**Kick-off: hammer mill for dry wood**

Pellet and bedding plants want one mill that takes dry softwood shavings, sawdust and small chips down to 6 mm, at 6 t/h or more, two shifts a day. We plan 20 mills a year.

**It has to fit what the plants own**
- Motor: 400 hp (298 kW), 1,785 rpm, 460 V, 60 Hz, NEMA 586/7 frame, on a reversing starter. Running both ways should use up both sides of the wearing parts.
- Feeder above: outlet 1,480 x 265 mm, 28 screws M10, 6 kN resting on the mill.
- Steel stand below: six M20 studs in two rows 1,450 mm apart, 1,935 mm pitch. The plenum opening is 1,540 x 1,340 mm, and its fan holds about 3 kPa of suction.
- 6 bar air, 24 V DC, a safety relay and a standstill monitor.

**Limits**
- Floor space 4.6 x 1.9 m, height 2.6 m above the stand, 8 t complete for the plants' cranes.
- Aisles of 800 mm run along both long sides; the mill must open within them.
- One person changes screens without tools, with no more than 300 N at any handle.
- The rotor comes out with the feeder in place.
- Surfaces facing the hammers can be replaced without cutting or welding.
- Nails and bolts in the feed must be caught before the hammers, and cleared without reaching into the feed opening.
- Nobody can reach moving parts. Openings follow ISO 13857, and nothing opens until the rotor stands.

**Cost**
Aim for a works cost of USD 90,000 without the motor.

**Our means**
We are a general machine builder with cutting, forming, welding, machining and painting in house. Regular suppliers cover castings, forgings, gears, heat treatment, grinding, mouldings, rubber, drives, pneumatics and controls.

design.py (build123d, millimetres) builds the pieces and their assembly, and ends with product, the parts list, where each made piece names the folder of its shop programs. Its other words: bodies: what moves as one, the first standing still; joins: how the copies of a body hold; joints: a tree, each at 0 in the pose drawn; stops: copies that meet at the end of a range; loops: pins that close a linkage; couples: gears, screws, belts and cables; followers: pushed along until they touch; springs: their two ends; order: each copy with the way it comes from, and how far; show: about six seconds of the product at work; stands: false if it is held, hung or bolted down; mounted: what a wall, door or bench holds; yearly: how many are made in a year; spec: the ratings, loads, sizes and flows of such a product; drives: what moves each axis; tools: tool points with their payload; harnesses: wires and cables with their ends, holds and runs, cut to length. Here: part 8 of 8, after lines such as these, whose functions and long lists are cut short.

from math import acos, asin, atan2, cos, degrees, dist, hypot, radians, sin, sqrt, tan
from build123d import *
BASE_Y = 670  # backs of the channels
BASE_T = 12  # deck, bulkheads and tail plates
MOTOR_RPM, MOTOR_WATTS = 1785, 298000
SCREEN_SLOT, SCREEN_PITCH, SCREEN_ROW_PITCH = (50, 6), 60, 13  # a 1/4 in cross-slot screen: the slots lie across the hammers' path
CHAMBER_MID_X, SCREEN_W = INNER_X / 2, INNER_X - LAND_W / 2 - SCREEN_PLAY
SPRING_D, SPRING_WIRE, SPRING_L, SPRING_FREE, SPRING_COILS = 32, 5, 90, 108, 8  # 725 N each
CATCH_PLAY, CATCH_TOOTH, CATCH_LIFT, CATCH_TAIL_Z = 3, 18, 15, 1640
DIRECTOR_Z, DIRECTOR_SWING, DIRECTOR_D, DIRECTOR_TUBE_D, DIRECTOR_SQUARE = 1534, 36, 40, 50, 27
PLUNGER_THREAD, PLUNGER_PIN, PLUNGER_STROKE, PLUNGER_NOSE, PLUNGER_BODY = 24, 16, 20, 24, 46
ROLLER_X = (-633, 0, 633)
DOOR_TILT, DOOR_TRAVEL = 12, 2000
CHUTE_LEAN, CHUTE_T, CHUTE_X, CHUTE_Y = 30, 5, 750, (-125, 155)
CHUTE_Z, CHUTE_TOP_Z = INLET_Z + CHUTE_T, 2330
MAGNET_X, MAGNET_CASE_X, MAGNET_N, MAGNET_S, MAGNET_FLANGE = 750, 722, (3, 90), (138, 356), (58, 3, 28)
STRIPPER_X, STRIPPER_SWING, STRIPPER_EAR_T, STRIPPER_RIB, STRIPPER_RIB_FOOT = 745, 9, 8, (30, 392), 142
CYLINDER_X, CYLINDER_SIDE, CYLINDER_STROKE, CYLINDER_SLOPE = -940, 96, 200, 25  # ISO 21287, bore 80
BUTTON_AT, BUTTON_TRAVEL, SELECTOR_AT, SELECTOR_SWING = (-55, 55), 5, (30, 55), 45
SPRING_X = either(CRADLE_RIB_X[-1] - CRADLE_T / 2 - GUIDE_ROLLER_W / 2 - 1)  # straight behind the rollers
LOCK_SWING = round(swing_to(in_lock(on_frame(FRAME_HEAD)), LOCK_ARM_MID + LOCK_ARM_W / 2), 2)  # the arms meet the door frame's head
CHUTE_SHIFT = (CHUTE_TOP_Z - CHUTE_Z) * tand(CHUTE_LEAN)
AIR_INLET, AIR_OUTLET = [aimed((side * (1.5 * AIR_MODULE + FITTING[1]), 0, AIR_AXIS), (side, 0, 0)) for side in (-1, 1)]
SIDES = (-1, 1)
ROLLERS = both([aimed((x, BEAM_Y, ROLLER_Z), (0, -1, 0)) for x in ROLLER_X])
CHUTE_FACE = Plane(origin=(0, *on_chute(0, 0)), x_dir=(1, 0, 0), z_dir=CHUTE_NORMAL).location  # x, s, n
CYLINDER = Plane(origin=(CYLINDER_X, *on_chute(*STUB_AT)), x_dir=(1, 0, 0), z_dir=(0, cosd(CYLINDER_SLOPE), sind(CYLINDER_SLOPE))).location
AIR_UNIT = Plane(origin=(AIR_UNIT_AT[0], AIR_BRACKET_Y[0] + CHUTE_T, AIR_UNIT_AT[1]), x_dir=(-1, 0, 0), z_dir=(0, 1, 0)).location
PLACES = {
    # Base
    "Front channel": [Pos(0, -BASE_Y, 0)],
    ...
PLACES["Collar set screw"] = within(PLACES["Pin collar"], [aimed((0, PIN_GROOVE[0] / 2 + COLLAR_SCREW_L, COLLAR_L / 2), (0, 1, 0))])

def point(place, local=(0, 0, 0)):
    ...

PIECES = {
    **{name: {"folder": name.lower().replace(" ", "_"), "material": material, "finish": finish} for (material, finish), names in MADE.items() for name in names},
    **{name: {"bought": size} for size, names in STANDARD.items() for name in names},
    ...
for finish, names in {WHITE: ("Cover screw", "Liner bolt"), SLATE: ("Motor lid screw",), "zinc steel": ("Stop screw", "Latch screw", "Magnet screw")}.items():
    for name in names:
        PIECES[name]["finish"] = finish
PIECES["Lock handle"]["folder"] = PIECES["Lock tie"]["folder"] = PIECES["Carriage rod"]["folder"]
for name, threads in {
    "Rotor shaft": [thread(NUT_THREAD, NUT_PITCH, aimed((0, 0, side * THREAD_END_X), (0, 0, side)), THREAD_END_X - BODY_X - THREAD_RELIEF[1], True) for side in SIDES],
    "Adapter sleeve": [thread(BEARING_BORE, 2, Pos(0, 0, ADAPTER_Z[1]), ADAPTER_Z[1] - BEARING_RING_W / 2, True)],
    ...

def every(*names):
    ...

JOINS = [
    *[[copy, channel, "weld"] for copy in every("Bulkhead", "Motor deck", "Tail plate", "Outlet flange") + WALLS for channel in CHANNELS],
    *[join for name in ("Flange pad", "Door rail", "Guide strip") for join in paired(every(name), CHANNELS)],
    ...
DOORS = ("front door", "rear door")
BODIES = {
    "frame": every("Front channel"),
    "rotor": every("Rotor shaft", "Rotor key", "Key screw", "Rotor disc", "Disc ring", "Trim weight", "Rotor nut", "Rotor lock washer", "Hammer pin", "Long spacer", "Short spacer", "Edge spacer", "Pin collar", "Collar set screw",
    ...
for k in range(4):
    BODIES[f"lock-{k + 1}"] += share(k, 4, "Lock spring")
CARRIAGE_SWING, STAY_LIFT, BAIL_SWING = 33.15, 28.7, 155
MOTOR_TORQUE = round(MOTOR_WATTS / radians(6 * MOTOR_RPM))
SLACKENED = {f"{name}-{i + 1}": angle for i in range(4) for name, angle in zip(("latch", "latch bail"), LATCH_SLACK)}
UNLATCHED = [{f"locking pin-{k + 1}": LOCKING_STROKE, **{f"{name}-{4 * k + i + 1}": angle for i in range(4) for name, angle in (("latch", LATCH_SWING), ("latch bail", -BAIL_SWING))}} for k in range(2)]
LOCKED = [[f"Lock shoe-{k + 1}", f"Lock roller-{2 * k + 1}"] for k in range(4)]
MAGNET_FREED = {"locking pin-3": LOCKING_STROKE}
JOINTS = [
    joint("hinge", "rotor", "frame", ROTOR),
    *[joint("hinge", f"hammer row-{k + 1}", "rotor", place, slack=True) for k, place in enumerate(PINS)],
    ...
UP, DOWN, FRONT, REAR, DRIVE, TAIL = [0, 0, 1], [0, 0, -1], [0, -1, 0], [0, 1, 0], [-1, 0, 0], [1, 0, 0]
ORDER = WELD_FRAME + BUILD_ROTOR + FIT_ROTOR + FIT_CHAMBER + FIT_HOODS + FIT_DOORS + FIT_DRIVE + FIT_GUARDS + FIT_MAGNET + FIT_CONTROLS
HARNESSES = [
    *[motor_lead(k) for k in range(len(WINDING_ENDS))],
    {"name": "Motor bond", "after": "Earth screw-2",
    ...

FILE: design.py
product = {
    "name": "Hammer mill, 44 x 60 in, 400 hp",
    "yearly": 20,
    "pieces": PIECES,
    "bodies": BODIES,
    "joins": JOINS,
    "joints": JOINTS,
    "loops": [{"between": ["ram", "magnet"], "at": point(CYLINDER), "axis": TAIL}],
    "stops": [
        *[{"joint": f"{door}.slide", "at": -DOOR_TRAVEL, "between": [keeper, stop]} for door, keeper, stop in zip(DOORS, ("Door keeper-1", "Door keeper-4"), every("Door stop"))],
        *[{"joint": f"{door}.slide", "at": 0, "between": [keeper, cap]} for door, keeper, cap in zip(DOORS, ("Door keeper-2", "Door keeper-3"), every("Rail cap"))],
        *[{"joint": f"{door}.turn", "at": side * -DOOR_TILT, "between": [f"Guide roller-{3 * k + 2}", f"Guide strip-{k + 1}"]} for k, (door, side) in enumerate(zip(DOORS, SIDES))],
        *[{"joint": f"carriage-{k + 1}", "at": CARRIAGE_SWING, "between": [f"Carriage rib-{4 * k + 2}", ("Front frame-1", "Rear frame sill-1")[k // 2]]} for k in range(4)],
        *[{"joint": f"lock-{k + 1}", "at": LOCK_SWING, "between": [f"Lock arm-{2 * k + 1}", ("Front frame-1", "Rear frame head-1")[k // 2]]} for k in range(4)],
        *[{"joint": f"carriage catch-{k + 1}", "at": at, "between": [f"Carriage catch-{k + 1}", stop]} for k in range(4) for at, stop in ((0, f"Carriage rod-{4 * k + 1}"), (CATCH_LIFT, f"Throat cheek-{k // 2 + 1}"))],
        {"joint": "stripper", "at": 0, "between": ["Stripper plate-1", "Chute front-1"]},
        {"joint": "stripper", "at": STRIPPER_SWING, "between": ["Stripper ear-2", "Stop sleeve-1"]},
    ],
    "couples": [{"follows": f"door roller-{i + 1}", "drive": f"{DOORS[i // len(ROLLER_X)]}.slide", "friction": True, "between": [f"Door roller-{i + 1}", f"Door rail-{i // len(ROLLER_X) + 1}"]}
                for i in range(len(ROLLERS))],
    "followers": [
        *[{"joint": f"shoe-{k + 1}", "between": LOCKED[k], "toward": -1} for k in range(4)],
        *[{"joint": stay.lower(), "between": [stay, tie], "toward": -1} for stay, tie in zip(every("Lock stay"), every("Lock tie"))],
        {"joint": "stripper", "between": ["Stripper plate-1", "Plate magnet-1"], "toward": 1},
        {"joint": "switch lever", "between": ["Switch lever-1", "Magnet end-1"], "toward": -1},
    ],
    "springs": [{"copy": copy, "from": [f"shoe-{i // len(SPRING_X) + 1}", point(place)], "to": [f"lock-{i // len(SPRING_X) + 1}", point(place, (0, 0, SPRING_L))]}
                for i, (copy, place) in enumerate(zip(every("Lock spring"), PLACES["Lock spring"]))],
    "drives": [
        {"joint": "rotor", "by": ["Motor frame-1", "Motor shaft-1"], "rated": MOTOR_TORQUE, "peak": 2.4 * MOTOR_TORQUE, "speed": 6 * MOTOR_RPM, "brake": False},
        {"joint": "ram", "by": ["Cylinder body-1", "Cylinder rod-1"], "rated": 2830, "peak": 3010, "speed": 100, "brake": True},  # held by its pilot check valve
        *[{"joint": pin.lower(), "by": [lock, pin], "rated": 5, "peak": 10, "speed": 100, "brake": False} for lock, pin in zip(every("Door lock"), every("Locking pin"))],
    ],
    "tools": [{"on": "Plate magnet-1", "at": point(CHUTE_FACE, (0, sum(MAGNET_S) / 2, 0)), "payload_kg": 10}],
    "order": ORDER,
    "harnesses": HARNESSES,
    "show": [
        {"move": {"rotor": 1080}, "seconds": 1.4, "steady": True},
        {"move": {**MAGNET_FREED, "selector": SELECTOR_SWING}, "seconds": 0.1},
        {"move": {"ram": CYLINDER_STROKE, "plunger pin-1": PLUNGER_STROKE}, "seconds": 0.6},
        {"move": {"ram": 0, "selector": -SELECTOR_SWING, "director": -2 * DIRECTOR_SWING}, "seconds": 0.6},
        {"move": {"plunger pin-1": 0, "selector": 0, **SLACKENED}, "seconds": 0.2},
        {"move": UNLATCHED[0], "seconds": 0.3},
        {"move": {"front door.turn": DOOR_TILT}, "seconds": 0.4},
        {"move": {"front door.slide": -DOOR_TRAVEL}, "seconds": 1.1},
        {"move": {"lock-1": LOCK_SWING, "lock-2": LOCK_SWING}, "seconds": 0.4},
        {"move": {"carriage catch-1": CATCH_LIFT, "carriage catch-2": CATCH_LIFT}, "seconds": 0.2},
        {"move": {"carriage-1": CARRIAGE_SWING, "carriage-2": CARRIAGE_SWING}, "seconds": 0.6},
        {"move": {"rotor": 990}, "seconds": 0.7},
    ],
    "spec": {
        "size": [4170, 1690, 2340], "grams": 7100000,
        "volts": 460, "watts": MOTOR_WATTS,
        "work": [{"drive": "ram", "by": "fluid", "out": "magnet", "travel": 26, "newtons": 400000, "rated": 2830}],
        "loads": [{"joint": "rotor", "newton_metres": MOTOR_TORQUE}, {"on": "Feeder flange-1", "newtons": 6000, "way": DOWN}],
        "mates": [["Feeder flange-1", "M10"], ["Tail plate-1", "M12"], ["Outlet flange-1", "M12"], *[[copy, "M12 male"] for copy in every("Site socket")],
                  ["Air service unit-1", "push-in 8", point(AIR_UNIT * AIR_INLET), TAIL]],
        "flows": [{"of": "air", "bar": 0.03, "in": [0, sum(CHUTE_Y) / 2 - CHUTE_SHIFT, CHUTE_TOP_Z], "out": [CHAMBER_MID_X, -BASE_Y / 2, BASE_T], "bore": SCREEN_SLOT[1] - 1}],
    },
    "stands": False,
    "mounted": every("Front channel", "Rear channel", "Anchor stud"),
}
